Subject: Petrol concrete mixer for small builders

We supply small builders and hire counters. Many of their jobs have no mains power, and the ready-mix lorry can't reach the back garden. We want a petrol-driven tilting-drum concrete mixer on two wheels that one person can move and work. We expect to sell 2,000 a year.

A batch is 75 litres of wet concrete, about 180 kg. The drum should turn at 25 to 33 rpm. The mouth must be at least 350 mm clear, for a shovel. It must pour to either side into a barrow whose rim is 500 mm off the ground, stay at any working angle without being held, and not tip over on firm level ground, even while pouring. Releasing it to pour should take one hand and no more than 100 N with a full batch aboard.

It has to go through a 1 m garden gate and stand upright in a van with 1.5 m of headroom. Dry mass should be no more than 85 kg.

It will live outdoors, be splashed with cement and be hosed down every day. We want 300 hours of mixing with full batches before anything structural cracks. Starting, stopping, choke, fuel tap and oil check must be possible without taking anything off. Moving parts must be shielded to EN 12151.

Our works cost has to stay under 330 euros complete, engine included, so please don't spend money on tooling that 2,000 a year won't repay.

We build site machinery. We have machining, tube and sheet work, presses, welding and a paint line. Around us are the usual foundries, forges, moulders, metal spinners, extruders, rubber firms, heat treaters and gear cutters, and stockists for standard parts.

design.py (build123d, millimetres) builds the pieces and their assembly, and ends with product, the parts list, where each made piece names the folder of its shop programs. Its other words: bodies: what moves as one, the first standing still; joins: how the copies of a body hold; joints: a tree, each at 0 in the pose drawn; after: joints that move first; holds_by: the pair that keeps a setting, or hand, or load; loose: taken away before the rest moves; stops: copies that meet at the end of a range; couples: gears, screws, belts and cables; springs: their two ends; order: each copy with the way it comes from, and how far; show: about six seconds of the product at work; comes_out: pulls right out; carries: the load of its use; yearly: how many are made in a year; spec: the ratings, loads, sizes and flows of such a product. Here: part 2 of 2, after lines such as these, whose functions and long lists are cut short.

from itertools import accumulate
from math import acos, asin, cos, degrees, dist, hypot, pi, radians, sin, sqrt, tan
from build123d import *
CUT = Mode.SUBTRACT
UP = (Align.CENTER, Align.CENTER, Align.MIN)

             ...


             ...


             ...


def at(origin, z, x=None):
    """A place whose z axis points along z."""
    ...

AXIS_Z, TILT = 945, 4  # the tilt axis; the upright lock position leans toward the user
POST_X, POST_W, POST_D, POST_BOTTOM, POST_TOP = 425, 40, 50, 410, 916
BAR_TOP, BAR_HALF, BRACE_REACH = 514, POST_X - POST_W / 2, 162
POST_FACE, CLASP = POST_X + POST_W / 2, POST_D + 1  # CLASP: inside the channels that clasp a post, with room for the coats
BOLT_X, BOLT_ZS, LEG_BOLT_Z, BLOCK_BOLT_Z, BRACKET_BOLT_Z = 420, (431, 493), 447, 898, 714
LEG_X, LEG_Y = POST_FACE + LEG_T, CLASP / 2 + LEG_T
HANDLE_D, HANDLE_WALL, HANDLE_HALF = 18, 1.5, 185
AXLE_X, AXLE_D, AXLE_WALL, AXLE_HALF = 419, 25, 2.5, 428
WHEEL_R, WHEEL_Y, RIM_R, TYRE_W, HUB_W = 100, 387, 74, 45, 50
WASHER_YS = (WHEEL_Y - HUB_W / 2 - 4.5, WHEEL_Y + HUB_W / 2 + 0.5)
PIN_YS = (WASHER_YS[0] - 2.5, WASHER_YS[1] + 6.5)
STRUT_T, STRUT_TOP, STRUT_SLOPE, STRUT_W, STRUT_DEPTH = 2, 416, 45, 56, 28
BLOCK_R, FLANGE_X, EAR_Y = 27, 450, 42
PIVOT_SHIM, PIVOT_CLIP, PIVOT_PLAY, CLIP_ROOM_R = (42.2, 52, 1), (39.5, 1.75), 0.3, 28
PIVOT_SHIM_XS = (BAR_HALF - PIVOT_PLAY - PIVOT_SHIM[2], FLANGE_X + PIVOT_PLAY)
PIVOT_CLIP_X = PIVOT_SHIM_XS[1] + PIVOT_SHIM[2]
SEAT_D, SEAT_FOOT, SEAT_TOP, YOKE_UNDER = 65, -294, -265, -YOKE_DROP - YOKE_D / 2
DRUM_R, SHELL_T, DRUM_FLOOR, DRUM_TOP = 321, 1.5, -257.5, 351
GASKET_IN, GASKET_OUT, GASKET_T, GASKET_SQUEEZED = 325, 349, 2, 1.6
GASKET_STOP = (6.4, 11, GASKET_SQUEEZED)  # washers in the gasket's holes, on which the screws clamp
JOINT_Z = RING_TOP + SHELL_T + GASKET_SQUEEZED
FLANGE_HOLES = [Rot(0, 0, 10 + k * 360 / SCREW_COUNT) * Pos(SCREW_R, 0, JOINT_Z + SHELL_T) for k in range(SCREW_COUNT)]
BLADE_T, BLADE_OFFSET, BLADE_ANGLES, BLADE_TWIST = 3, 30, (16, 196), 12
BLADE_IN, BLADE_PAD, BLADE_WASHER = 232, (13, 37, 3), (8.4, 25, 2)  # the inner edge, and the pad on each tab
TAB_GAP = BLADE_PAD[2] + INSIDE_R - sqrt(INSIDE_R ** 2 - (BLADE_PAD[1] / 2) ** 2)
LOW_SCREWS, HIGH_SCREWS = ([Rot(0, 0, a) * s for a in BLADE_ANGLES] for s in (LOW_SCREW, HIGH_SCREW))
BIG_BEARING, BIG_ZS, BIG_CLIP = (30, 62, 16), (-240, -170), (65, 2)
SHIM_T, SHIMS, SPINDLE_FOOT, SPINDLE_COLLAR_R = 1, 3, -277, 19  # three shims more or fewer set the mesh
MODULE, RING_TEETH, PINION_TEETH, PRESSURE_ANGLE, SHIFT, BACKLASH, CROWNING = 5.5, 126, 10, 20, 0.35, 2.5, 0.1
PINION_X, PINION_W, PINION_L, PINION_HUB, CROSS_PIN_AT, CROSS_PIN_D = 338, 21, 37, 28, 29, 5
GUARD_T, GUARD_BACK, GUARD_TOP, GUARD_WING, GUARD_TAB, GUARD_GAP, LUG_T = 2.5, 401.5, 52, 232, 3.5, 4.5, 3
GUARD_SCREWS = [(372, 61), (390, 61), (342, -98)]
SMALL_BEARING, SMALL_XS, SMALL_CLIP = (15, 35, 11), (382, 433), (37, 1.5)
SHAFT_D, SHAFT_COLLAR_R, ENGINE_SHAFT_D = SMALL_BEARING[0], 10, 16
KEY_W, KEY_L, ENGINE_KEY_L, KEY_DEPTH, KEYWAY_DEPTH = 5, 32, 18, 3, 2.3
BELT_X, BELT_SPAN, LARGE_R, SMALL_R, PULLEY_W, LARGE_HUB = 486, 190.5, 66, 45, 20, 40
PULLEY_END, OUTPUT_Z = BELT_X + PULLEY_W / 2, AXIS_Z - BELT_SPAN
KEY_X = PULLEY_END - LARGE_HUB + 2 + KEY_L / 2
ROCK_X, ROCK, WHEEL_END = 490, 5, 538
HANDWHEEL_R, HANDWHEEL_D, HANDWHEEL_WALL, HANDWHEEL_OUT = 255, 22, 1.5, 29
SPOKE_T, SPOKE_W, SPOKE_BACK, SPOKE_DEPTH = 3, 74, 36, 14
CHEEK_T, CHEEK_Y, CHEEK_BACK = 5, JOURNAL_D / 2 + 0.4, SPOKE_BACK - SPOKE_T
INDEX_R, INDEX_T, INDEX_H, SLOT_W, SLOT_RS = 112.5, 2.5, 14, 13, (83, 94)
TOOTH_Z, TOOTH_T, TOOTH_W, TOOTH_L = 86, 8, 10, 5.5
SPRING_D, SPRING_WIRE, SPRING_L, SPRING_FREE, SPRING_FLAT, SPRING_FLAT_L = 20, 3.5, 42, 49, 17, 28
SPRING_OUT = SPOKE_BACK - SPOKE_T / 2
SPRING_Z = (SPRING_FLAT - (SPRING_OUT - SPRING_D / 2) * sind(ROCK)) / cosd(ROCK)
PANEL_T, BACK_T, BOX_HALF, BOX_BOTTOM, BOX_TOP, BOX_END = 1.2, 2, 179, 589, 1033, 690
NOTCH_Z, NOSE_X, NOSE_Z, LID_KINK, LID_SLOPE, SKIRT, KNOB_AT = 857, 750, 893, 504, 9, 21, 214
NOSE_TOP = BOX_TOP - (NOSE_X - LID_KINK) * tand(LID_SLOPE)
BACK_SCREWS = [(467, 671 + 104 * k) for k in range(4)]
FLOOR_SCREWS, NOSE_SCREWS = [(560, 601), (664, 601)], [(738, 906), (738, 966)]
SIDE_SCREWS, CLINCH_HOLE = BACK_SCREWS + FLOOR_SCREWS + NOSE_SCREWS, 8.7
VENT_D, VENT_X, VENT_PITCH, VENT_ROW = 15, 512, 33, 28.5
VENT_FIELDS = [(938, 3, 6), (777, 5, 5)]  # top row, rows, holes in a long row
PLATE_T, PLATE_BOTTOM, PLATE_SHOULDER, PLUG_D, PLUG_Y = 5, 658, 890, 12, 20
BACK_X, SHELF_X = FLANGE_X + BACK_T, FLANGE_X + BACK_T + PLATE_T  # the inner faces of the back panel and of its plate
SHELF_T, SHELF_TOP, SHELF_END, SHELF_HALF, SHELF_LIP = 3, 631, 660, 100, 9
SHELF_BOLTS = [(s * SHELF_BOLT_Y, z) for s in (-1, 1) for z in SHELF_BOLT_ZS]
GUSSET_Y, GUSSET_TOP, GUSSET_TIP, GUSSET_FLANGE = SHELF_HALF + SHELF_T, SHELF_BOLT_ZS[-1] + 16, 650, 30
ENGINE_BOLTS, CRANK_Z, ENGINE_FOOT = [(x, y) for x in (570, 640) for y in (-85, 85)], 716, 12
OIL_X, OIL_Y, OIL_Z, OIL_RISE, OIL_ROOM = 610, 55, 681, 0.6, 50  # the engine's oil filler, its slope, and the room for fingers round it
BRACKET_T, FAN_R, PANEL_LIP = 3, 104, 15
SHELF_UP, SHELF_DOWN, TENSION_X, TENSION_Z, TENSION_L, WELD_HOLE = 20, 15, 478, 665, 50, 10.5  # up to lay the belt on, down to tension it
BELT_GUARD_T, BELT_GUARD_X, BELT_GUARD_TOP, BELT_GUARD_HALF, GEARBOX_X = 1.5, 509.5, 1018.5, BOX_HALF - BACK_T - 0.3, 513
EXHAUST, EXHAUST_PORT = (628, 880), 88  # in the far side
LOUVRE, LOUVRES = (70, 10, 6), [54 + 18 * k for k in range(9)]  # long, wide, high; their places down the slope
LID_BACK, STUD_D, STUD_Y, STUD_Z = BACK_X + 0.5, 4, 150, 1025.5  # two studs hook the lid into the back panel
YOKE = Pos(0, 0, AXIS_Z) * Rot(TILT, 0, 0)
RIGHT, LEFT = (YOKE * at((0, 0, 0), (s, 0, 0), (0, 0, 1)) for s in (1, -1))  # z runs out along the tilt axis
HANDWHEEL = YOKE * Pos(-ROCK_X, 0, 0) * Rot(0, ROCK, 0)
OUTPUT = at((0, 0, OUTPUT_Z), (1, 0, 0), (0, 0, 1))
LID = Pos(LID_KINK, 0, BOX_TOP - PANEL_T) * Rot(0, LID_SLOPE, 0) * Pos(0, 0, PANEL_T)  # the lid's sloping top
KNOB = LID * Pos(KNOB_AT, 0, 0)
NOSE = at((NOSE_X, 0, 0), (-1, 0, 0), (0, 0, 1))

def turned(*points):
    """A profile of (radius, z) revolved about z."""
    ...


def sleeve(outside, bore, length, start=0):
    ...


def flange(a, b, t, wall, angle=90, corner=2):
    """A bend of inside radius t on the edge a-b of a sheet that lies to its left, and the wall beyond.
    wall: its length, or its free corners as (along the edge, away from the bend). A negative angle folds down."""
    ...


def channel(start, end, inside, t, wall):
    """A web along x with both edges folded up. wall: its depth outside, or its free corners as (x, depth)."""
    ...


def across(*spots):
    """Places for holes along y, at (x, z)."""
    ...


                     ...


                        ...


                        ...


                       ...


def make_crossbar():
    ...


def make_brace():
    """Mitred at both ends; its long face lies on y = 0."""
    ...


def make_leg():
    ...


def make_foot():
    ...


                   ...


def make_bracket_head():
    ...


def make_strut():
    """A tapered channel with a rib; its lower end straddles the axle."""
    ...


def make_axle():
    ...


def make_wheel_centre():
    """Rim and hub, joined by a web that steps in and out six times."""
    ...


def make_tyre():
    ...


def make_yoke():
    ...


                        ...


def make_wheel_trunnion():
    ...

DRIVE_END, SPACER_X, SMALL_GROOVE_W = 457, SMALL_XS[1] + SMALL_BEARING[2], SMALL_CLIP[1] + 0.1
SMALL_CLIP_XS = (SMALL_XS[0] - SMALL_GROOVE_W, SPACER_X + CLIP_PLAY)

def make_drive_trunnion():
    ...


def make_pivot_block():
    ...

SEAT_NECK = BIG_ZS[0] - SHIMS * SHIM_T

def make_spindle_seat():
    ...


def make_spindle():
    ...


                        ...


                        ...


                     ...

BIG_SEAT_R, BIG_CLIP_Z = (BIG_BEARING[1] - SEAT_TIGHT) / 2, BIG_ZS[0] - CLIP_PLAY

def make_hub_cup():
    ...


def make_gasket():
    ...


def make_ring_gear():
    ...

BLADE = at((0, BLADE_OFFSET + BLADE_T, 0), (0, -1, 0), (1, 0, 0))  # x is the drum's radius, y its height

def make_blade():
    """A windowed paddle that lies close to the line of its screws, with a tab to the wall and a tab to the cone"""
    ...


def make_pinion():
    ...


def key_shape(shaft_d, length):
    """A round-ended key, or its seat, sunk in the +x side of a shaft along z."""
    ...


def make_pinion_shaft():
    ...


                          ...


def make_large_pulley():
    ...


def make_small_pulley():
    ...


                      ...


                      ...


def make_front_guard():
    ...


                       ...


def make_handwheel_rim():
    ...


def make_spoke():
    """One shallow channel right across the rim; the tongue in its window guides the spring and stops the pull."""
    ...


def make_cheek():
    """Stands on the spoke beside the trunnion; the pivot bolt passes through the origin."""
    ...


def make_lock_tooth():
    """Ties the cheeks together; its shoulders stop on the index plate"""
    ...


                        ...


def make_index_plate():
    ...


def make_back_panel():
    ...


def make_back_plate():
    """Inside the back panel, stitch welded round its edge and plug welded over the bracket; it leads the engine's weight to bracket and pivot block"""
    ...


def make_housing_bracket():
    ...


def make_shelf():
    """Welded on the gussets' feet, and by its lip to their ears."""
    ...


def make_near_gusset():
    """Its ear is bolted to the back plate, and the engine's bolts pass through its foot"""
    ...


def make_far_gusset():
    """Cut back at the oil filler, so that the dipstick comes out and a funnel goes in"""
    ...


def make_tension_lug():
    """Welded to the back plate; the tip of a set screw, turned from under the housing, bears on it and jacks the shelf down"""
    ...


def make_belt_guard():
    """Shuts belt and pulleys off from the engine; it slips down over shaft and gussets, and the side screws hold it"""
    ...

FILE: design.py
SIDE_END = BOX_END - 2 * PANEL_T  # where the lips round the open end begin

def make_housing_floor():
    half = BOX_HALF - 4
    with BuildPart() as part:
        add(channel(BACK_X + 30, SIDE_END, 2 * (BOX_HALF - PANEL_T), PANEL_T, 24))
        with BuildSketch():
            with Locations((BACK_X + 0.5, 0)):
                Rectangle(30, 2 * half, align=(Align.MIN, Align.CENTER))
        extrude(amount=PANEL_T)
        add(flange((SIDE_END, 1 - half), (SIDE_END, half - 1), PANEL_T, 4.6))
        with Locations((TENSION_X, 0)):
            Hole(13)  # the drain, and the way to the tension bolt
        with Locations(*across(*[(x, z - BOX_BOTTOM) for x, z in FLOOR_SCREWS])):
            Hole(CLINCH_HOLE / 2)
    return part.part


def make_housing_nose():
    t, top_bend, under_bend = PANEL_T, 90 - LID_SLOPE, degrees(acos((NOSE_Z - NOTCH_Z) / hypot(NOSE_Z - NOTCH_Z, NOSE_X - BOX_END)))
    low, high, half = NOSE_Z + 2 * t * tand(under_bend / 2), NOSE_TOP - 2 * t * tand(top_bend / 2), BOX_HALF - 2 * t
    with BuildPart() as part:
        with BuildSketch():
            Polygon((low, -half), (high, -half), (high, half), (low, half))
        extrude(amount=t)
        add(flange((low + 2, -half), (high - 2, -half), t, 22))
        add(mirror(part.part, Plane.XZ, mode=Mode.PRIVATE))
        add(flange((high, 2 - half), (high, half - 2), t, 48, top_bend))
        add(flange((low, half - 2), (low, 2 - half), t, 60, under_bend))
        with Locations(*across(*[(z, NOSE_X - x) for x, z in NOSE_SCREWS])):
            Hole(CLINCH_HOLE / 2)
        with Locations(NOSE.inverse() * KNOB):
            Cylinder(CLINCH_HOLE / 2, 10, mode=CUT)
    return part.part


VENTS = [(VENT_X + (k + row % 2 / 2) * VENT_PITCH, top - row * VENT_ROW) for top, rows, count in VENT_FIELDS for row in range(rows) for k in range(count - row % 2)]
FAR_VENTS = [spot for spot in VENTS if dist(spot, EXHAUST) > EXHAUST_PORT / 2 + VENT_D]


def housing_side(vents, fold):
    """A lip stiffens the edge at the open end, through which the engine is worked."""
    with BuildPart() as part:
        with BuildSketch():
            Polygon((FLANGE_X, BOX_BOTTOM), (SIDE_END, BOX_BOTTOM), (SIDE_END, NOTCH_Z), (NOSE_X, NOSE_Z), (NOSE_X, NOSE_TOP), (LID_KINK, BOX_TOP), (FLANGE_X, BOX_TOP))
            with Locations(*vents):
                Circle(VENT_D / 2, mode=CUT)
            with Locations(*SIDE_SCREWS):
                Circle(3.5, mode=CUT)
        extrude(amount=PANEL_T)
        add(flange((SIDE_END, BOX_BOTTOM + 26), (SIDE_END, NOTCH_Z - 5), PANEL_T, PANEL_LIP, fold, corner=0))
    return part.part


def make_side_panel(): return housing_side(VENTS, -90)
def make_exhaust_panel(): return housing_side(FAR_VENTS, 90) - Pos(EXHAUST) * Cylinder(EXHAUST_PORT / 2, 10)


def louvre():
    """The hood, open toward +x."""
    long, wide, high = LOUVRE
    with BuildPart() as part:
        with Locations(at((wide / 2, long / 2, 0), (-1, 0, 0), (0, -1, 0))):
            Wedge(long, high, wide, high, 0, long - high, 0, align=Align.MIN)
    return part.part


def make_lid():
    """Flat over the pulley, then sloping; its skirts lie outside the housing, except the one with the studs."""
    t, half, skirt, gap = PANEL_T, BOX_HALF + PANEL_T, SKIRT - 2 * PANEL_T, 3
    flat, slope, sloping = LID_KINK - LID_BACK - 2 * t, (NOSE_X + 3 - LID_KINK) / cosd(LID_SLOPE), Pos(-LID_KINK, 0, -BOX_TOP) * LID
    with BuildPart() as part:
        with BuildSketch():
            Polygon((-flat, -half), (0, -half), (0, half), (-flat, half))
        extrude(amount=t)
        add(flange((gap - flat, -half), (-gap, -half), t, skirt, -90, 0))
        with Locations(sloping):
            add(flange((gap, -half), (slope - gap, -half), t, skirt, -90, 0))
        add(mirror(part.part, Plane.XZ, mode=Mode.PRIVATE))
        add(flange((-flat, half - 6), (-flat, 6 - half), t, BOX_TOP - t - BELT_GUARD_TOP - 1, -90, 0))
        with BuildSketch(Plane.YZ):
            Rectangle(2 * half, t, align=(Align.CENTER, Align.MIN))
        revolve(axis=Axis((0, 0, -t), (0, 1, 0)), revolution_arc=LID_SLOPE)
        with BuildSketch(sloping):
            Rectangle(slope, 2 * half, align=(Align.MIN, Align.CENTER))
            with Locations((KNOB_AT, 0)):
                Circle(3.5, mode=CUT)
        extrude(amount=t)
        with Locations(sloping):
            add(flange((slope, gap - half), (slope, half - gap), t, skirt, -90, 0))
        for z, mode in ((t, Mode.ADD), (0, CUT)):
            with Locations(*[sloping * Pos(x, 0, z) for x in LOUVRES]):
                add(louvre(), mode=mode)
        with Locations(*[at((LID_BACK - LID_KINK, y, STUD_Z - BOX_TOP), (1, 0, 0)) for y in (STUD_Y, -STUD_Y)]):
            Cylinder(STUD_D / 2, 5, mode=CUT)
    return part.part


# ---- Bought parts

HEX = {4: (7, 2.8, 3.2, 5), 6: (10, 4, 5.2, 6), 8: (13, 5.3, 6.8, 9.2), 10: (16, 6.4, 8.4, 11.4)}  # across flats, head, nut, nut with its insert
LOCK_WASHERS = {6: (6.1, 11.8, 1.6), 8: (8.1, 14.8, 2), 10: (10.2, 18.1, 2.2)}


def hexagon(flats, height):
    with BuildPart() as part:
        with BuildSketch():
            RegularPolygon(flats / 2, 6, major_radius=False)
        extrude(amount=height)
        add(turned((0, 0), (flats, 0), (flats, height - 0.4 * flats), (0.48 * flats, height), (0, height)), mode=Mode.INTERSECT)
    return part.part


def make_bolt(d, length): return hexagon(*HEX[d][:2]) + Pos(0, 0, -length) * Cylinder(d / 2, length, align=UP)
def make_washer(bore, outside, thick): return sleeve(outside, bore, thick)
def make_lock_washer(d): return make_washer(*LOCK_WASHERS[d])
def make_clinch_nut(): return turned((3, -0.9), (CLINCH_HOLE / 2, -0.9), (CLINCH_HOLE / 2, 0), (5.5, 0), (5.5, 4), (3, 4))
def make_weld_nut(): return hexagon(14, 6.5) + Cylinder(WELD_HOLE / 2 - 0.05, 1.8) - Cylinder(4, 20)
def make_stud(): return turned((0, 0), (STUD_D / 2, 0), (STUD_D / 2, 7.5), (STUD_D / 2 - 0.5, 8), (0, 8))


def make_lock_nut(d):
    flats, _, nut, high = HEX[d]
    return hexagon(flats, nut) + turned((0, nut), (0.47 * flats, nut), (0.4 * flats, high), (0, high)) - Cylinder(d / 2, 30)


def make_pan_screw(d, length):
    high = {4: 3.1, 6: 4.6, 8: 6}[d]
    with BuildPart() as part:
        add(turned((0, -length), (d / 2, -length), (d / 2, 0), (d, 0), (d, high), (0, high)))
        fillet(part.edges().sort_by(Axis.Z)[-1], high / 2)
        with Locations(*[Pos(0, 0, high) * Rot(0, 0, a) for a in (0, 90)]):
            Box(d, d / 5, high, mode=CUT)
    return part.part


def make_cap_screw(): return turned((0, -12), (3, -12), (3, 0), (5, 0), (5, 5.5), (4.5, 6), (0, 6)) - Pos(0, 0, 2.7) * extrude(RegularPolygon(2.5, 6, major_radius=False), 4)
def make_set_screw(length): return turned((0, -length), (3.4, -length), (4, 0.6 - length), (4, 0), (0, 0)) - extrude(RegularPolygon(2, 6, major_radius=False), -5)
def make_thumb_screw(): return turned((0, -12), (3, -12), (3, 0), (6, 0), (6, 10), (12, 10), (12, 14.5), (11.5, 15), (0, 15))


def ball_track(bore, outside, width, grow): return Pos(0, 0, width / 2) * Torus((bore + outside) / 4, 0.15 * (outside - bore) + grow)
def make_inner_ring(bore, outside, width): return sleeve(bore + 0.32 * (outside - bore), bore, width) + ball_track(bore, outside, width, 0)
def make_outer_ring(bore, outside, width): return sleeve(outside, bore + 0.32 * (outside - bore) + 0.4, width) - ball_track(bore, outside, width, 0.1)
def make_circlip(groove_d, thick, other=0.83): return sleeve(*sorted((groove_d, other * groove_d), reverse=True), thick) - Pos(groove_d / 2, 0) * Box(groove_d / 2, groove_d / 5, 10)


def make_split_pin():
    """Its eye lies under the axle; one leg stays straight and the other is bent round the tube."""
    r = AXLE_D / 2
    with BuildPart() as part:
        add(turned((0, -r - 1), (2.3, -r - 1), (2.3, r + 2), (1.6, r + 3), (1.6, 44), (0, 44)))
        with Locations(*across((0, -r - 4.3))):
            Torus(3.5, 1.5)
        with BuildSketch(Plane.YZ):
            with Locations((0, r + 1.1)):
                Rectangle(3, 2.1)
        revolve(axis=Axis.Y, revolution_arc=70)
    return part.part


def make_belt():
    """XPA 732, in the plane of the pulleys; the small one lies toward -x."""
    lean = degrees(asin((LARGE_R - SMALL_R) / BELT_SPAN))
    big, small = (Vector(x - r * sind(lean), r * cosd(lean)) for x, r in ((0, LARGE_R), (-BELT_SPAN, SMALL_R)))
    with BuildPart() as part:
        with BuildLine() as path:
            ThreePointArc(big, (LARGE_R, 0), (big.X, -big.Y))
            Line((big.X, -big.Y), (small.X, -small.Y))
            ThreePointArc((small.X, -small.Y), (-BELT_SPAN - SMALL_R, 0), small)
            Line(small, big)
        with BuildSketch(Plane(big, x_dir=big, z_dir=(cosd(lean), sind(lean), 0))):
            Polygon(*[(rise, s * (5.5 + rise * tand(19))) for rise, s in ((2.75, 1), (-7.25, 1), (-7.25, -1), (2.75, -1))])
        sweep(path=path.wire())
    return part.part

def make_engine():
    """Four-stroke with reduction box, fan housing, recoil starter, tank, cylinder and silencer; z = 0 is its crankshaft."""
    along, base, output = at((0, 0, 0), (1, 0, 0)), SHELF_TOP - CRANK_Z, OUTPUT_Z - CRANK_Z
    with BuildPart() as part:
        with Locations(along):
            add(turned((0, 545), (72, 545), (72, 665), (FAN_R, 665), (FAN_R, 712), (92, 730), (73, 732), (70, 748), (58, 762), (35, 768), (0, 768)))
        with Locations(Pos(0, 0, output / 2) * along):
            add(turned((0, GEARBOX_X), (52, GEARBOX_X), (62, GEARBOX_X + 10), (62, 545), (0, 545)))
        with BuildSketch(Plane.XZ):  # the cowl from fan to cylinder
            Polygon((665, 20), (728, 20), (728, 102), (714, 132), (665, 132))
        extrude(amount=95, both=True)
        for corner, size in (((555, -100, base), (100, 200, ENGINE_FOOT)), ((565, -45, base), (80, 90, 30)), ((560, -70, 40), (105, 90, 130)),
                             ((575, -155, 125), (110, 165, 115)), ((620, -160, 30), (58, 105, 80)), ((585, 55, 120), (85, 100, 85))):
            with BuildSketch(Plane(corner)):
                RectangleRounded(*size[:2], 10, align=Align.MIN)
            extrude(amount=size[2])
        with Locations((630, -90, 240)):
            Cylinder(26, 22, align=UP)  # filler cap
        with Locations((630, 32, 125)):
            Box(110, 2, 115, align=UP)  # heat shield between silencer and tank
        with Locations(at((EXHAUST[0], 155, EXHAUST[1] - CRANK_Z), (0, 1, 0))):
            add(sleeve(22, 19, 45))  # tailpipe
        with Locations((682, -132, 55), (682, -132, 85)):
            Box(10, 26, 5)  # fuel tap and choke
        with Locations(Pos(728, 65, 85) * along):
            Cylinder(12, 4, align=UP)  # stop switch
            Box(5, 22, 12, align=UP)
        with Locations(at((OIL_X, OIL_Y, OIL_Z - CRANK_Z), (0, 1, OIL_RISE))):
            Cylinder(10, 40, align=UP)  # oil filler
        with Locations(*[Rot(a, 0, 0) * Pos(755, 0, 66) for a in range(0, 360, 15)]):
            Box(16, 7, 12, mode=CUT)  # air slots round the starter
        with Locations(Pos(745, -55, 5) * Rot(0, 61, 0)):
            Cylinder(6.5, 34, align=UP)
            with BuildSketch(Plane(Pos(745, -55, 5) * Rot(0, 61, 0)).offset(30)):
                RectangleRounded(70, 22, 6)
            extrude(amount=22)
        with Locations(*[(x, y, base) for x, y in ENGINE_BOLTS]):
            Cylinder(4.5, ENGINE_FOOT, align=UP, mode=CUT)
        with Locations(Pos(500, 0, output) * along):
            Cylinder(12.6, 30, align=UP, mode=CUT)
    return part.part


ENGINE_KEY_X = BELT_X + 1


def make_engine_shaft():
    r, tip = ENGINE_SHAFT_D / 2 - 0.015, PULLEY_END - PULLEY_W + 1
    with BuildPart() as part:
        add(turned((0, tip), (r, tip), (r, PULLEY_END), (12.5, PULLEY_END), (12.5, 529.8), (0, 529.8)))
        with Locations((0, 0, ENGINE_KEY_X)):
            add(key_shape(ENGINE_SHAFT_D, ENGINE_KEY_L), mode=CUT)
        with Locations((0, 0, tip)):
            Cylinder(3, 18, align=UP, mode=CUT)
    return part.part


# ---- Places of repeated copies

X, Y, Z = Vector(1, 0, 0), Vector(0, 1, 0), Vector(0, 0, 1)
SIDES, FLIP = (-1, 1), Rot(180, 0, 0)


def through(x, z, half):
    """A bolt's place on the near face, and its nut's on the far one."""
    return at((x, -half, z), -Y), at((x, half, z), Y)


CLASP_BOLTS = [through(s * BOLT_X, z, LEG_Y) for s in SIDES for z in BOLT_ZS] + [through(POST_X, BRACKET_BOLT_Z, CLASP / 2 + BRACKET_T)]
POST_BOLTS = [through(s * POST_X, BLOCK_BOLT_Z, POST_D / 2) for s in SIDES] + [(at((-LEG_X, 0, LEG_BOLT_Z), -X), at((-BAR_HALF, 0, LEG_BOLT_Z), X))]
WHEELS = [at((AXLE_X, s * WHEEL_Y, WHEEL_R), s * Y, X) for s in SIDES]
STRUTS = [at((AXLE_X, s * (LEG_Y + 2 * STRUT_T * cosd(STRUT_SLOPE)), STRUT_TOP), (0, -s * cosd(STRUT_SLOPE), -sind(STRUT_SLOPE)), (0, s * sind(STRUT_SLOPE), -cosd(STRUT_SLOPE))) for s in SIDES]
BRACES = [at((s * (BAR_HALF - BRACE_REACH / 2), 0, BAR_TOP + BRACE_REACH / 2), (s, 0, 1), s * Y) for s in SIDES]
BLADE_SCREWS = [YOKE * p for p in LOW_SCREWS + HIGH_SCREWS]
SIDE_PLACES = [at((x, s * (BOX_HALF + PANEL_T), z), s * Y) for s in SIDES for x, z in SIDE_SCREWS]
CLINCH_PLACES = [at((x, s * (BELT_GUARD_HALF - BELT_GUARD_T if (x, z) in BACK_SCREWS else BOX_HALF - PANEL_T), z), -s * Y) for s in SIDES for x, z in SIDE_SCREWS] + [KNOB * Pos(0, 0, -PANEL_T) * FLIP]
EAR_PLACES = [at((s * (FLANGE_X + t), y, AXIS_Z), s * X) for s, t in ((-1, INDEX_T), (1, BACK_T + PLATE_T)) for y in (-EAR_Y, EAR_Y)]
SHELF_NUTS = [at((SHELF_X + SHELF_T, y, z), X) for y, z in SHELF_BOLTS] + [Pos(TENSION_X, 0, SHELF_TOP)]
END_PLACES = [RIGHT * Pos(0, 0, PULLEY_END), OUTPUT * Pos(0, 0, PULLEY_END - PULLEY_W) * FLIP]

if __name__ == "__main__":
    brace, strut, centre, tyre, block, blade, cheek, post_sleeve = (make() for make in (
        make_brace, make_strut, make_wheel_centre, make_tyre, make_pivot_block, make_blade, make_cheek, make_post_sleeve))
    m8x70, m8x65, m8x30, m8x20, m8x16, m6x16, nut8, nut4 = *(make_bolt(8, n) for n in (70, 65, 30, 20, 16)), make_bolt(6, 16), make_lock_nut(8), make_lock_nut(4)
    pan8, pan6, pan6_short, pan4, cap6 = make_pan_screw(8, 25), make_pan_screw(6, 12), make_pan_screw(6, 10), make_pan_screw(4, 16), make_cap_screw()
    wheel_washer, blade_washer, washer8, end_washer = make_washer(26, 44, 4), make_washer(*BLADE_WASHER), make_washer(8.4, 16, 1.6), make_washer(6.6, 22, 2)
    gasket_stop, blade_pad, lock6, lock8 = make_washer(*GASKET_STOP), make_washer(*BLADE_PAD), make_lock_washer(6), make_lock_washer(8)
    big_in, big_out, small_in, small_out = (make(*size) for size in (BIG_BEARING, SMALL_BEARING) for make in (make_inner_ring, make_outer_ring))
    shim, pivot_shim, pivot_clip, shaft_clip = make_washer(BIG_BEARING[0] + 0.2, 42, SHIM_T), make_washer(*PIVOT_SHIM), make_circlip(*PIVOT_CLIP, 1.23), make_circlip(*SMALL_CLIP)
    split_pin, clinch, weld_nut, stud = make_split_pin(), make_clinch_nut(), make_weld_nut(), make_stud()
    assembly = Compound(children=[
        at((0, 0, BAR_TOP - POST_D / 2), X, Y) * make_crossbar(),  # Crossbar-1
        Pos(-POST_X, 0, 0) * Rot(0, 0, 180) * make_leg_post(),  # Leg post-1
        Pos(POST_X, 0, 0) * make_engine_post(),  # Engine post-1
        *[Pos(head.position.X, -POST_D / 2, head.position.Z) * Rot(-90, 0, 0) * post_sleeve for head, nut in CLASP_BOLTS],  # Post sleeve
        at((-POST_FACE, 0, LEG_BOLT_Z), X) * make_leg_sleeve(),  # Leg sleeve-1
        *[place * brace for place in BRACES],  # Brace
        at((-LEG_X, 0, 0), X, Z) * make_leg(),  # Leg-1
        Pos(-POST_X, 0, 0) * make_foot(),  # Foot-1
        at((-LEG_X - HANDLE_D / 2, 0, BOLT_ZS[1]), Y) * make_handle(),  # Handle-1
        at((LEG_X, 0, 0), -X, Z) * make_bracket_head(),  # Bracket head-1
        *[place * strut for place in STRUTS],  # Strut
        at((AXLE_X, 0, WHEEL_R), Y, X) * make_axle(),  # Axle-1
        *[place * centre for place in WHEELS],  # Wheel centre
        *[place * tyre for place in WHEELS],  # Tyre
        *[at((AXLE_X, s * y, WHEEL_R), s * Y) * wheel_washer for s in SIDES for y in WASHER_YS],  # Wheel washer
        *[Pos(AXLE_X, s * y, WHEEL_R) * split_pin for s in SIDES for y in PIN_YS],  # Split pin
        *[head * m8x70 for head, nut in CLASP_BOLTS],  # Clasp bolt
        *[nut * nut8 for head, nut in CLASP_BOLTS],  # Clasp nut
        *[head * m8x65 for head, nut in POST_BOLTS],  # Post bolt
        *[nut * nut8 for head, nut in POST_BOLTS],  # Post nut
        *[at((s * POST_X, 0, AXIS_Z), Z, s * X) * block for s in SIDES],  # Pivot block
        YOKE * make_yoke(),  # Yoke-1
        YOKE * Pos(0, 0, YOKE_UNDER) * make_yoke_sleeve(),  # Yoke sleeve-1
        LEFT * make_wheel_trunnion(),  # Wheel trunnion-1
        RIGHT * make_drive_trunnion(),  # Drive trunnion-1
        *[end * Pos(0, 0, x) * pivot_shim for end in (LEFT, RIGHT) for x in PIVOT_SHIM_XS],  # Pivot shim
        *[end * Pos(0, 0, PIVOT_CLIP_X) * pivot_clip for end in (LEFT, RIGHT)],  # Pivot circlip
        YOKE * at((0, LUG_T / 2, 0), -Y, X) * make_upper_lug(),  # Upper lug-1
        YOKE * at((0, LUG_T / 2, 0), -Y, X) * make_lower_lug(),  # Lower lug-1
        YOKE * make_spindle_seat(),  # Spindle seat-1
        YOKE * make_spindle(),  # Spindle-1
        *[YOKE * Pos(0, 0, SEAT_NECK + k * SHIM_T) * shim for k in range(SHIMS)],  # Shim
        YOKE * Pos(0, 0, YOKE_UNDER) * FLIP * make_lock_washer(10),  # Spindle washer-1
        YOKE * Pos(0, 0, YOKE_UNDER - LOCK_WASHERS[10][2]) * FLIP * make_bolt(10, 60),  # Spindle bolt-1
        *[YOKE * Pos(0, 0, z) * big_in for z in BIG_ZS],  # Drum bearing inner
        *[YOKE * Pos(0, 0, z) * big_out for z in BIG_ZS],  # Drum bearing outer
        YOKE * Pos(0, 0, BIG_CLIP_Z - BIG_CLIP[1]) * make_circlip(*BIG_CLIP),  # Drum circlip-1
        YOKE * make_hub_cup(),  # Hub cup-1
        YOKE * make_hub_cone(),  # Hub cone-1
        YOKE * make_lower_shell(),  # Lower shell-1
        YOKE * make_upper_shell(),  # Upper shell-1
        YOKE * Pos(0, 0, JOINT_Z - (GASKET_T + GASKET_SQUEEZED) / 2) * make_gasket(),  # Gasket-1
        *[YOKE * place * Pos(0, 0, -SHELL_T - GASKET_SQUEEZED) * gasket_stop for place in FLANGE_HOLES],  # Gasket stop
        YOKE * make_ring_gear(),  # Ring gear-1
        *[YOKE * place * cap6 for place in FLANGE_HOLES[::3]],  # Flange cap screw
        *[YOKE * place * pan6 for k, place in enumerate(FLANGE_HOLES) if k % 3],  # Flange screw
        *[YOKE * Rot(0, 0, a) * BLADE * blade for a in BLADE_ANGLES],  # Blade
        *[place * Pos(0, 0, -SHELL_T - TAB_GAP) * blade_pad for place in BLADE_SCREWS],  # Blade pad
        *[place * blade_washer for place in BLADE_SCREWS],  # Blade washer
        *[place * Pos(0, 0, BLADE_WASHER[2]) * pan8 for place in BLADE_SCREWS],  # Blade screw
        *[place * Pos(0, 0, -SHELL_T - TAB_GAP - BLADE_T) * FLIP * nut8 for place in BLADE_SCREWS],  # Blade nut
        RIGHT * make_pinion_shaft(),  # Pinion shaft-1
        RIGHT * Pos(0, 0, PINION_X) * make_pinion(),  # Pinion-1
        RIGHT * across((0, PINION_X + CROSS_PIN_AT))[0] * sleeve(CROSS_PIN_D, 3, PINION_HUB, -PINION_HUB / 2),  # Cross pin-1
        *[RIGHT * Pos(0, 0, x) * small_in for x in SMALL_XS],  # Shaft bearing inner
        *[RIGHT * Pos(0, 0, x) * small_out for x in SMALL_XS],  # Shaft bearing outer
        *[RIGHT * Pos(0, 0, x) * shaft_clip for x in (SMALL_XS[0] - SMALL_CLIP[1], SMALL_CLIP_XS[1])],  # Shaft circlip
        RIGHT * Pos(0, 0, SPACER_X) * make_pulley_spacer(),  # Pulley spacer-1
        RIGHT * Pos(0, 0, BELT_X) * make_large_pulley(),  # Large pulley-1
        OUTPUT * Pos(0, 0, BELT_X) * make_small_pulley(),  # Small pulley-1
        RIGHT * Pos(0, 0, KEY_X) * key_shape(SHAFT_D, KEY_L),  # Shaft key-1
        OUTPUT * Pos(0, 0, ENGINE_KEY_X) * key_shape(ENGINE_SHAFT_D, ENGINE_KEY_L),  # Engine key-1
        *[place * end_washer for place in END_PLACES],  # End washer
        *[place * Pos(0, 0, 2) * lock6 for place in END_PLACES],  # End lock washer
        *[place * Pos(0, 0, 2 + LOCK_WASHERS[6][2]) * m6x16 for place in END_PLACES],  # End bolt
        at((BELT_X, 0, AXIS_Z), X, Z) * make_belt(),  # Belt-1
        YOKE * make_front_guard(),  # Front guard-1
        YOKE * make_rear_guard(),  # Rear guard-1
        *[YOKE * through(x, z, GUARD_TAB)[0] * pan4 for x, z in GUARD_SCREWS],  # Guard screw
        *[YOKE * through(x, z, GUARD_TAB)[1] * nut4 for x, z in GUARD_SCREWS],  # Guard nut
        at((-FLANGE_X, 0, AXIS_Z), -X, Z) * make_index_plate(),  # Index plate-1
        *[place * lock8 for place in EAR_PLACES],  # Flange washer
        *[place * Pos(0, 0, LOCK_WASHERS[8][2]) * m8x16 for place in EAR_PLACES[:2]],  # Flange bolt
        *[place * Pos(0, 0, LOCK_WASHERS[8][2]) * m8x20 for place in EAR_PLACES[2:]],  # Plate bolt
        HANDWHEEL * at((-HANDWHEEL_OUT, 0, 0), X, Z) * make_handwheel_rim(),  # Handwheel rim-1
        HANDWHEEL * at((-SPOKE_BACK, 0, 0), X, Z) * make_spoke(),  # Spoke-1
        *[HANDWHEEL * at((0, y, 0), Y, Z) * cheek for y in (-CHEEK_Y - CHEEK_T, CHEEK_Y)],  # Cheek
        HANDWHEEL * Pos(0, 0, TOOTH_Z) * make_lock_tooth(),  # Lock tooth-1
        HANDWHEEL * Pos(-SPRING_OUT, 0, SPRING_Z) * make_lock_spring(),  # Lock spring-1
        HANDWHEEL * through(0, 0, CHEEK_Y + CHEEK_T)[0] * make_bolt(10, 80),  # Pivot bolt-1
        HANDWHEEL * through(0, 0, CHEEK_Y + CHEEK_T)[1] * make_washer(10.5, 20, 2),  # Pivot washer-1
        HANDWHEEL * through(0, 0, CHEEK_Y + CHEEK_T + 2)[1] * make_lock_nut(10),  # Pivot nut-1
        at((FLANGE_X, 0, 0), X, Z) * make_back_panel(),  # Back panel-1
        at((FLANGE_X, 0, 0), -X, Z) * make_housing_bracket(),  # Housing bracket-1
        at((BACK_X, 0, 0), X, Z) * make_back_plate(),  # Back plate-1
        Pos(0, 0, SHELF_TOP - SHELF_T) * make_shelf(),  # Shelf-1
        at((0, -GUSSET_Y, 0), -Y, X) * make_near_gusset(),  # Near gusset-1
        at((0, GUSSET_Y + SHELF_T, 0), -Y, X) * make_far_gusset(),  # Far gusset-1
        *[at((FLANGE_X, y, z), -X) * washer8 for y, z in SHELF_BOLTS],  # Shelf washer
        *[at((FLANGE_X - 1.6, y, z), -X) * m8x20 for y, z in SHELF_BOLTS],  # Shelf bolt
        *[place * weld_nut for place in SHELF_NUTS],  # Shelf nut
        Pos(0, 0, TENSION_Z) * make_tension_lug(),  # Tension lug-1
        at((TENSION_X, 0, TENSION_Z - TENSION_L), -Z) * make_set_screw(TENSION_L),  # Tension bolt-1
        Pos(0, 0, CRANK_Z) * make_engine(),  # Engine-1
        OUTPUT * make_engine_shaft(),  # Engine shaft-1
        *[at((x, y, SHELF_TOP - 2 * SHELF_T), -Z) * m8x30 for x, y in ENGINE_BOLTS],  # Engine bolt
        *[Pos(x, y, SHELF_TOP + ENGINE_FOOT) * nut8 for x, y in ENGINE_BOLTS],  # Engine nut
        Pos(0, 0, BOX_BOTTOM) * make_housing_floor(),  # Housing floor-1
        at((BELT_GUARD_X, 0, 0), -X, Z) * make_belt_guard(),  # Belt guard-1
        NOSE * make_housing_nose(),  # Housing nose-1
        at((0, -BOX_HALF, 0), -Y, X) * make_side_panel(),  # Side panel-1

        at((0, BOX_HALF + PANEL_T, 0), -Y, X) * make_exhaust_panel(),  # Exhaust panel-1
        *[place * clinch for place in CLINCH_PLACES],  # Clinch nut
        *[place * pan6_short for place in SIDE_PLACES],  # Panel screw
        Pos(LID_KINK, 0, BOX_TOP) * make_lid(),  # Lid-1
        *[at((LID_BACK + PANEL_T, s * STUD_Y, STUD_Z), -X) * stud for s in SIDES],  # Lid stud
        KNOB * Pos(0, 0, PANEL_T) * lock6,  # Knob washer-1
        KNOB * Pos(0, 0, PANEL_T + LOCK_WASHERS[6][2]) * make_thumb_screw(),  # Lid knob-1
    ])


# ---- The product

def made(material, finish, *names, **more):
    return {name: {"folder": name.lower().replace(" ", "_"), "material": material, "finish": finish, **more} for name in names}


def bought(what, *names, **more):
    return {name: {"bought": what, **more} for name in names}


def copies(name, *numbers):
    return [f"{name}-{n}" for n in numbers]


def every(name, count):
    return copies(name, *range(1, count + 1))


def put(names, way=None, travel=80, **more):
    step = {"put": [names] if isinstance(names, str) else names, **more}
    return {**step, "from": way, "travel": travel} if way else step


def group(name, way, travel, *steps):
    """Built aside, then brought in as one."""
    return [{"group": name, "steps": list(steps)}, put("@" + name, way, travel)]


def out(place):
    return Plane(place).z_dir


def clinched(spots):
    """The clinch nuts behind these side screws, as steps: near side, then far side."""
    return [put([f"Clinch nut-{SIDE_SCREWS.index(p) + 1 + k * len(SIDE_SCREWS)}" for p in spots], -s * Y, 10) for k, s in enumerate(SIDES)]


def blade_screwed(n):
    way = out(BLADE_SCREWS[n - 1])
    return [put(f"Blade washer-{n}", way, 25), put(f"Blade screw-{n}", way, 30), put(f"Blade nut-{n}", path=[-190 * way, 480 * UPWARD])]


def running(*steps):
    """Moves, with their seconds, while the engine runs on at 3200 rpm through its 6:1 box."""
    ends = accumulate(seconds for move, seconds in steps)
    return [{"move": {**move, "engine": -round(3200 * end)}, "seconds": seconds, "steady": True} for (move, seconds), end in zip(steps, ends)]


BLACK, YELLOW, S235, DC01 = "black paint", "#f9b21c paint", "mild steel S235", "steel DC01"
UPWARD, SIDEWAYS, CENTRE = out(YOKE), Plane(YOKE).y_dir, YOKE.position
ENGINE = "petrol engine 98 cm3 1.8 kW 3200 rpm with 6:1 reduction and 16 mm keyed shaft"
KNOB_NUT = f"Clinch nut-{len(CLINCH_PLACES)}"
CLINCHED = {"Belt guard-1": BACK_SCREWS, "Housing floor-1": FLOOR_SCREWS, "Housing nose-1": NOSE_SCREWS}

product = {
    "name": "Petrol concrete mixer",
    "yearly": 2000,
    "pieces": {
        **made(S235, BLACK, "Crossbar", "Leg post", "Engine post", "Brace", "Leg", "Foot", "Handle", "Bracket head", "Axle", "Handwheel rim", "Housing bracket", "Shelf", "Post sleeve", "Leg sleeve",
               "Upper lug", "Lower lug", "Tension lug", "Back plate", "Near gusset", "Far gusset"),
        **made("structural steel S355", BLACK, "Yoke", "Wheel trunnion", "Drive trunnion", "Spindle seat", "Yoke sleeve", "Spoke", "Cheek", "Lock tooth"),
        **made("structural steel S355", YELLOW, "Blade"),
        **made(DC01, BLACK, "Strut", "Index plate", "Back panel", "Side panel", "Exhaust panel", "Housing floor", "Housing nose", "Belt guard", "Lid"),
        **made(DC01, YELLOW, "Lower shell", "Upper shell", "Hub cone"),
        **made(S235, YELLOW, "Hub cup"),
        **made("cast iron", BLACK, "Pivot block", "Ring gear"),
        **made("alloy steel 42CrMo4", "blackened steel", "Spindle", "Pinion shaft", "Pinion"),
        **made("free-cutting steel 11SMnPb30", "zinc steel", "Small pulley", "Pulley spacer"),
        **made("aluminium A380", "aluminium", "Large pulley"),
        **made("spring steel", BLACK, "Lock spring"),
        **made("PP", "black plastic", "Front guard", "Rear guard"),
        **made("PP", "#55525a plastic", "Wheel centre"),
        **made("rubber NR", "black rubber", "Tyre"),
        **made("rubber EPDM", "black rubber", "Gasket"),
        **bought("ISO4017 M8x70", "Clasp bolt"), **bought("ISO4017 M8x65", "Post bolt"), **bought("ISO4017 M8x30", "Engine bolt"),
        **bought("ISO4017 M8x20 with locking patch", "Shelf bolt"), **bought("ISO4026 M8x50 with locking patch", "Tension bolt"),
        **bought("ISO4017 M8x16", "Flange bolt"), **bought("ISO4017 M8x20", "Plate bolt"), **bought("ISO4017 M6x16", "End bolt"),
        **bought("ISO4017 M10x60", "Spindle bolt", finish="blackened steel"), **bought("ISO7089 M10", "Pivot washer"), **bought("STUD M4x8", "Lid stud"),
        **bought("hexagon bolt with plain shank ISO 4014 M10 x 80, 8.8", "Pivot bolt", material="steel", finish="zinc steel",
                 threads=[{"male": True, "d": 10, "pitch": 1.5, "from": [0, 0, -54], "to": [0, 0, -80]}]),
        **bought("weld nut DIN 929 M8", "Shelf nut", material=S235, finish=BLACK, threads=[{"male": False, "d": 8, "pitch": 1.25, "from": [0, 0, -0.9], "to": [0, 0, 6.5]}]),
        **bought("ISO7040 M8", "Clasp nut", "Post nut", "Blade nut", "Engine nut"),
        **bought("ISO7040 M10", "Pivot nut"), **bought("ISO10511 M4", "Guard nut"), **bought("CLINCH M6", "Clinch nut"),
        **bought("ISO7045 M8x25", "Blade screw"), **bought("ISO7045 M4x16", "Guard screw"), **bought("ISO7089 M8", "Shelf washer"),
        **bought("ISO7045 M6x12 with locking patch", "Flange screw"), **bought("ISO7045 M6x10 with locking patch", "Panel screw"),
        **bought("ISO4762 M6x12 with locking patch", "Flange cap screw", finish="blackened steel"),
        **bought("spring lock washer DIN 127 B 6", "End lock washer", "Knob washer", material="spring steel", finish="zinc steel"),
        **bought("spring lock washer DIN 127 B 8", "Flange washer", material="spring steel", finish="zinc steel"),
        **bought("spring lock washer DIN 127 B 10", "Spindle washer", material="spring steel", finish="blackened steel"),
        **bought("washer ISO 7092 6.4 x 11 x 1.6", "Gasket stop", material="steel", finish="zinc steel"),
        **bought("washer ISO 7093 13 x 37 x 3", "Blade pad", material=S235, finish=YELLOW),
        **bought("washer ISO 7091 26 x 44 x 4", "Wheel washer", material="steel", finish="zinc steel"),
        **bought("sealing washer 8.4 x 25 x 2, steel with a bonded EPDM face", "Blade washer", material="steel", finish="zinc steel"),
        **bought("washer ISO 7094 6.6 x 22 x 2", "End washer", material="steel", finish="zinc steel"),
        **bought("shim ring DIN 988 30 x 42 x 1", "Shim", material="steel", finish="steel"),
        **bought("shim ring DIN 988 42 x 52 x 1", "Pivot shim", material="steel", finish="steel"),
        **bought("circlip DIN 471 42 x 1.75", "Pivot circlip", material="spring steel", finish="blackened steel", flexible=True),
        **bought("split pin ISO 1234 5 x 56", "Split pin", material="steel", finish="zinc steel", set=True),
        **bought("spring pin ISO 8752 5 x 28", "Cross pin", material="spring steel", finish="blackened steel"),
        **bought("parallel key DIN 6885 A 5 x 5 x 32", "Shaft key", material="steel", finish="steel"),
        **bought("parallel key DIN 6885 A 5 x 5 x 18", "Engine key", material="steel", finish="steel"),
        **bought("circlip DIN 472 62 x 2", "Drum circlip", material="spring steel", finish="blackened steel", flexible=True),
        **bought("circlip DIN 472 35 x 1.5", "Shaft circlip", material="spring steel", finish="blackened steel", flexible=True),
        **bought("ball bearing 6206-2RS", "Drum bearing inner", "Drum bearing outer", material="bearing steel", finish="steel"),
        **bought("ball bearing 6202-2RS", "Shaft bearing inner", "Shaft bearing outer", material="bearing steel", finish="steel"),
        **bought("V-belt XPA 732", "Belt", material="rubber", finish="black rubber"),
        **bought("knurled thumb screw DIN 464 M6 x 12", "Lid knob", material="steel", finish="blackened steel",
                 threads=[{"male": True, "d": 6, "pitch": 1, "from": [0, 0, 0], "to": [0, 0, -12]}]),
        **bought(ENGINE, "Engine", material="aluminium", finish=BLACK, grams=12500),
        **bought(ENGINE, "Engine shaft", material="steel", finish="steel",
                 threads=[{"male": False, "d": 6, "pitch": 1, "from": [0, 0, PULLEY_END - PULLEY_W + 1], "to": [0, 0, PULLEY_END - 1]}]),
    },
    "bodies": {
        "frame": ["Crossbar-1"],
        "near wheel": ["Wheel centre-1", "Tyre-1"],
        "far wheel": ["Wheel centre-2", "Tyre-2"],
        "yoke": ["Yoke-1", "Yoke sleeve-1", "Wheel trunnion-1", "Drive trunnion-1", "Spindle seat-1", "Spindle-1", "Spindle washer-1", "Spindle bolt-1", "Upper lug-1", "Lower lug-1",
                 *every("Shim", SHIMS), *every("Pivot shim", 4), *every("Pivot circlip", 2), *every("Shaft circlip", 2),
                 "Front guard-1", "Rear guard-1", "Lock spring-1", *every("Guard screw", 3), *every("Guard nut", 3), *every("Drum bearing inner", 2), *every("Shaft bearing outer", 2)],
        "handwheel": ["Handwheel rim-1", "Spoke-1", *every("Cheek", 2), "Lock tooth-1", "Pivot bolt-1", "Pivot washer-1", "Pivot nut-1"],
        "drum": ["Lower shell-1", "Upper shell-1", "Hub cup-1", "Hub cone-1", "Gasket-1", "Ring gear-1", "Drum circlip-1", *every("Drum bearing outer", 2), *every("Blade", 2),
                 *every("Flange cap screw", 6), *every("Flange screw", 12), *every("Gasket stop", 18),
                 *[c for n in ("pad", "washer", "screw", "nut") for c in every("Blade " + n, 4)]],
        "pinion shaft": ["Pinion shaft-1", "Pinion-1", "Cross pin-1", "Pulley spacer-1", "Large pulley-1", "Shaft key-1", "End washer-1", "End lock washer-1", "End bolt-1", *every("Shaft bearing inner", 2)],
        "engine shaft": ["Engine shaft-1", "Small pulley-1", "Engine key-1", "End washer-2", "End lock washer-2", "End bolt-2"],
        "knob": ["Lid knob-1", "Knob washer-1"],  # the washer only lies under the knob, and is taken off with it
        "lid": ["Lid-1", *every("Lid stud", 2)],
    },
    "joins": [
        *[[a + "-1" if "-" not in a else a, b + "-1", "weld"] for a, b in (  # MIG, in jigs; the nuts and pads are projection welded, and the sleeves are TIG welded and dressed flush
            ("Leg post", "Crossbar"), ("Engine post", "Crossbar"), ("Brace-1", "Crossbar"), ("Brace-2", "Crossbar"), ("Brace-1", "Leg post"), ("Brace-2", "Engine post"),
            ("Foot", "Leg"), ("Handle", "Leg"), ("Strut-1", "Bracket head"), ("Strut-2", "Bracket head"), ("Strut-1", "Axle"), ("Strut-2", "Axle"),
            ("Wheel trunnion", "Yoke"), ("Drive trunnion", "Yoke"), ("Spindle seat", "Yoke"), ("Yoke sleeve", "Yoke"), ("Spoke", "Handwheel rim"),
            ("Cheek-1", "Spoke"), ("Cheek-2", "Spoke"), ("Lock tooth", "Spoke"), ("Cheek-1", "Lock tooth"), ("Cheek-2", "Lock tooth"), ("Back plate", "Back panel"), ("Tension lug", "Back plate"),
            ("Upper lug", "Yoke"), ("Lower lug", "Yoke"), *zip(every("Shelf nut", len(SHELF_NUTS)), ["Near gusset"] * 3 + ["Far gusset"] * 3 + ["Shelf"]),
            ("Leg sleeve", "Leg post"), *[(f"Post sleeve-{n}", "Leg post" if n < 3 else "Engine post") for n in range(1, 6)],
            ("Hub cup", "Lower shell"), ("Hub cone", "Lower shell"), ("Hub cone", "Hub cup"), ("Housing bracket", "Back panel"), ("Near gusset", "Shelf"), ("Far gusset", "Shelf"))],
        *[[f"Tyre-{n}", f"Wheel centre-{n}", "press"] for n in (1, 2)],
        *[[f"Blade pad-{n + k}", f"Blade-{n}", "weld"] for n in (1, 2) for k in (0, 2)],
        *[[f"{piece}-{n}", seat, "press"] for n in (1, 2) for piece, seat in (("Drum bearing outer", "Hub cup-1"), ("Shaft bearing inner", "Pinion shaft-1"), ("Lid stud", "Lid-1"))],
        ["Cross pin-1", "Pinion-1", "press"], ["Cross pin-1", "Pinion shaft-1", "press"],  # slit, and 5.5 across when free; drawn closed, as fitted
        *[[nut, panel, "press"] for panel, spots in CLINCHED.items() for step in clinched(spots) for nut in step["put"]], [KNOB_NUT, "Housing nose-1", "press"],
    ],
    "joints": [
        {"name": "tilt", "type": "hinge", "on": "frame", "moves": "yoke", "at": CENTRE, "axis": X, "after": {"lock": -ROCK}, "holds_by": ["Lock tooth-1", "Index plate-1"]},
        {"name": "lock", "type": "hinge", "on": "yoke", "moves": "handwheel", "at": HANDWHEEL.position, "axis": SIDEWAYS, "range": [-ROCK, 0]},
        {"name": "drum", "type": "hinge", "on": "yoke", "moves": "drum", "at": CENTRE, "axis": UPWARD},
        {"name": "pinion", "type": "hinge", "on": "yoke", "moves": "pinion shaft", "at": CENTRE, "axis": X},
        {"name": "engine", "type": "hinge", "on": "frame", "moves": "engine shaft", "at": [BELT_X, 0, OUTPUT_Z], "axis": X},
        *[{"name": name, "type": "hinge", "on": "frame", "moves": name, "at": place.position, "axis": Y} for name, place in zip(("near wheel", "far wheel"), WHEELS)],
        {"name": "knob", "type": "screw", "on": "frame", "moves": "knob", "at": KNOB.position, "axis": out(KNOB), "pitch": 1, "range": [0, 3600], "comes_out": True},
        {"name": "lid", "type": "slide", "on": "frame", "moves": "lid", "at": KNOB.position, "axis": X, "range": [0, 320], "loose": True, "after": {"knob": 3600}},
    ],
    "stops": [{"joint": "lock", "at": 0, "between": ["Lock tooth-1", "Index plate-1"]}, {"joint": "lock", "at": -ROCK, "between": ["Spoke-1", "Wheel trunnion-1"]}],
    "couples": [
        {"follows": "pinion", "drive": "engine", "between": ["Large pulley-1", "Small pulley-1"], "belt": "Belt-1"},
        {"follows": "drum", "drive": "pinion", "ratio": -PINION_TEETH / RING_TEETH, "between": ["Ring gear-1", "Pinion-1"]},
    ],
    "springs": [{"copy": "Lock spring-1", "from": ["yoke", (HANDWHEEL * Pos(-SPRING_OUT, 0, SPRING_Z)).position],
                 "to": ["handwheel", (HANDWHEEL * Pos(-SPRING_OUT, 0, SPRING_Z + SPRING_L)).position]}],
    "order": [
        put("Crossbar-1"), put("Leg post-1", -X), put("Engine post-1", X), put(every("Brace", 2), -Y), put(every("Post sleeve", 5), -Y), put("Leg sleeve-1", -X),
        *group("leg", -X, 100, put("Leg-1"), put("Foot-1", -Z), put("Handle-1", -X)),
        *group("wheel bracket", X, 100, put("Bracket head-1"), put("Strut-1", -Y), put("Strut-2", Y), put("Axle-1", -Z)),
        put(every("Clasp bolt", 4), -Y), put(every("Clasp nut", 4), Y, 20), put("Post bolt-3", -X), put("Post nut-3", X, 30),
        put(copies("Split pin", 1, 3), -Z, 65),
        *[step for n, s in zip((1, 2), SIDES) for step in (
            put(f"Wheel washer-{2 * n - 1}", s * Y),
            *group(f"wheel {n}", s * Y, 80, put(f"Wheel centre-{n}"), put(f"Tyre-{n}", s * Y)),
            put(f"Wheel washer-{2 * n}", s * Y))],
        put(copies("Split pin", 2, 4), -Z, 65),
        {"group": "yoke", "steps": [
            put("Yoke-1"), put("Yoke sleeve-1", -UPWARD), put("Wheel trunnion-1", -X), put("Drive trunnion-1", X), put("Spindle seat-1", UPWARD),
            put(["Upper lug-1", "Lower lug-1"], -SIDEWAYS), put("Shaft circlip-1", -X, 20),
            *group("shaft", X, 130, put("Pinion shaft-1"), put(["Shaft bearing inner-1", "Shaft bearing outer-1"], -X), put(["Shaft bearing inner-2", "Shaft bearing outer-2"], X)),
            put("Shaft circlip-2", X), put("Pinion-1", -X), put("Cross pin-1", -SIDEWAYS),
            *[put(name, s * X, 150) for n, s in zip((1, 2), SIDES) for name in (f"Pivot shim-{2 * n - 1}", f"Pivot block-{n}", f"Pivot shim-{2 * n}", f"Pivot circlip-{n}")]]},
        put("@yoke", Z, 450), put(copies("Post bolt", 1, 2), -Y), put(copies("Post nut", 1, 2), Y, 30),
        put("Index plate-1", -X, 100), put(copies("Flange washer", 1, 2), -X), put(every("Flange bolt", 2), -X),
        *group("handwheel", -X, 100, put("Spoke-1"), put(every("Cheek", 2), X), put("Lock tooth-1", out(HANDWHEEL)), put("Handwheel rim-1", out(HANDWHEEL * Rot(0, 90, 0))),
               put("Lock spring-1", path=[-40.5 * out(HANDWHEEL), 60 * X])),
        put("Pivot bolt-1", -SIDEWAYS), put("Pivot washer-1", SIDEWAYS, 35), put("Pivot nut-1", SIDEWAYS, 35),  # the nut is only run up, so that the wheel rocks freely
        *[put(name, UPWARD) for name in every("Shim", SHIMS)],
        {"group": "drum", "steps": [
            put("Lower shell-1"), put("Hub cup-1", UPWARD, 320), put("Hub cone-1", UPWARD, 320),
            # each bearing is pressed in by its outer ring
            put(["Drum bearing inner-2", "Drum bearing outer-2"], -UPWARD, 130), put("Spindle-1", -UPWARD, 130), put(["Drum bearing inner-1", "Drum bearing outer-1"], -UPWARD),
            put("Drum circlip-1", -UPWARD), put("Ring gear-1", -UPWARD, 330),
            *[step for n in (1, 2) for step in (
                *group(f"blade {n}", -out(BLADE_SCREWS[n - 1]), 20, put(f"Blade-{n}"), *[put(f"Blade pad-{k}", out(BLADE_SCREWS[k - 1]), 20) for k in (n, n + 2)]), *blade_screwed(n))],
            put("Gasket-1", UPWARD, 250), put(every("Gasket stop", 18), UPWARD, 20), put("Upper shell-1", UPWARD, 250),
            put(every("Flange cap screw", 6) + every("Flange screw", 12), UPWARD, 30), *blade_screwed(3), *blade_screwed(4)]},
        put("@drum", UPWARD, 450), put("Spindle washer-1", -UPWARD, 20), put("Spindle bolt-1", -UPWARD, 70),
        put("Front guard-1", -SIDEWAYS, 200), put("Rear guard-1", SIDEWAYS, 200), put(every("Guard screw", 3), -SIDEWAYS, 20), put(every("Guard nut", 3), SIDEWAYS, 15),
        *group("back", X, 100, put("Back panel-1"), put("Housing bracket-1", -X), put("Back plate-1", X), put("Tension lug-1", X)),
        put(copies("Flange washer", 3, 4), X), put(every("Plate bolt", 2), X), put("Clasp bolt-5", -Y), put("Clasp nut-5", Y, 20),
        *group("shelf", X, 100, put("Shelf-1"), put("Shelf nut-7", Z, 20), put("Near gusset-1", -Y), put("Far gusset-1", Y), put(every("Shelf nut", 6), X, 20)),
        put(every("Shelf washer", 6), -X, 20), put(every("Shelf bolt", 6), -X, 30), put("Tension bolt-1", -Z),
        put("Pulley spacer-1", X), put("Shaft key-1", UPWARD, 10), put("Large pulley-1", X), put("End washer-1", X), put("End lock washer-1", X), put("End bolt-1", X),
        *group("engine", X, 300, put(["Engine-1", "Engine shaft-1"]), put("Engine key-1", Z, 10), put("Small pulley-1", -X), put("End washer-2", -X), put("End lock washer-2", -X), put("End bolt-2", -X)),
        put(every("Engine bolt", 4), -Z, 35), *[put(f"Engine nut-{n}", path=[up * Z, s * 150 * Y]) for n, up, s in ((1, 135, -1), (2, 135, 1), (3, 70, -1), (4, 70, 1))],
        put("Belt-1", in_place="wound"),  # endless: it is laid on slack with the shelf raised; the tension bolt jacks it tight, and the shelf is clamped
        *group("belt guard", Z, 420, put("Belt guard-1"), *clinched(BACK_SCREWS)), put("Exhaust panel-1", Y),
        *group("floor", -Z, 60, put("Housing floor-1"), *clinched(FLOOR_SCREWS)),
        *group("nose", X, 100, put("Housing nose-1"), *clinched(NOSE_SCREWS), put(KNOB_NUT, -out(KNOB), 10)),
        put(copies("Panel screw", *range(9, 17)), Y, 20), put("Side panel-1", -Y), put(every("Panel screw", 8), -Y, 20),
        *group("lid", X, 320, put("Lid-1"), put(every("Lid stud", 2), X, 15)), put("Knob washer-1", out(KNOB), 20), put("Lid knob-1", out(KNOB), 20),
    ],
    "show": running(({}, 0.5), ({"lock": -ROCK}, 0.3), ({"tilt": 50 - TILT}, 1), ({"lock": 0}, 0.3), ({}, 1.5),  # mix
                    ({"lock": -ROCK}, 0.3), ({"tilt": 150}, 1.2), ({"tilt": 0}, 1.5), ({"lock": 0}, 0.3)),  # pour and return
    "carries": [{"on": ["Lower shell-1"], "newtons": 2000}],
    "spec": {"size": [1360, 856, 1310], "grams": 88100,
             "loads": [{"joint": "pinion", "newton_metres": 30}, {"joint": "tilt", "newton_metres": 150}, {"joint": "lock", "newtons": 250},
                       *[{"in": shell, "bar": 0.15} for shell in ("Lower shell-1", "Upper shell-1")]]},  # the drum is open: the head of wet concrete
}
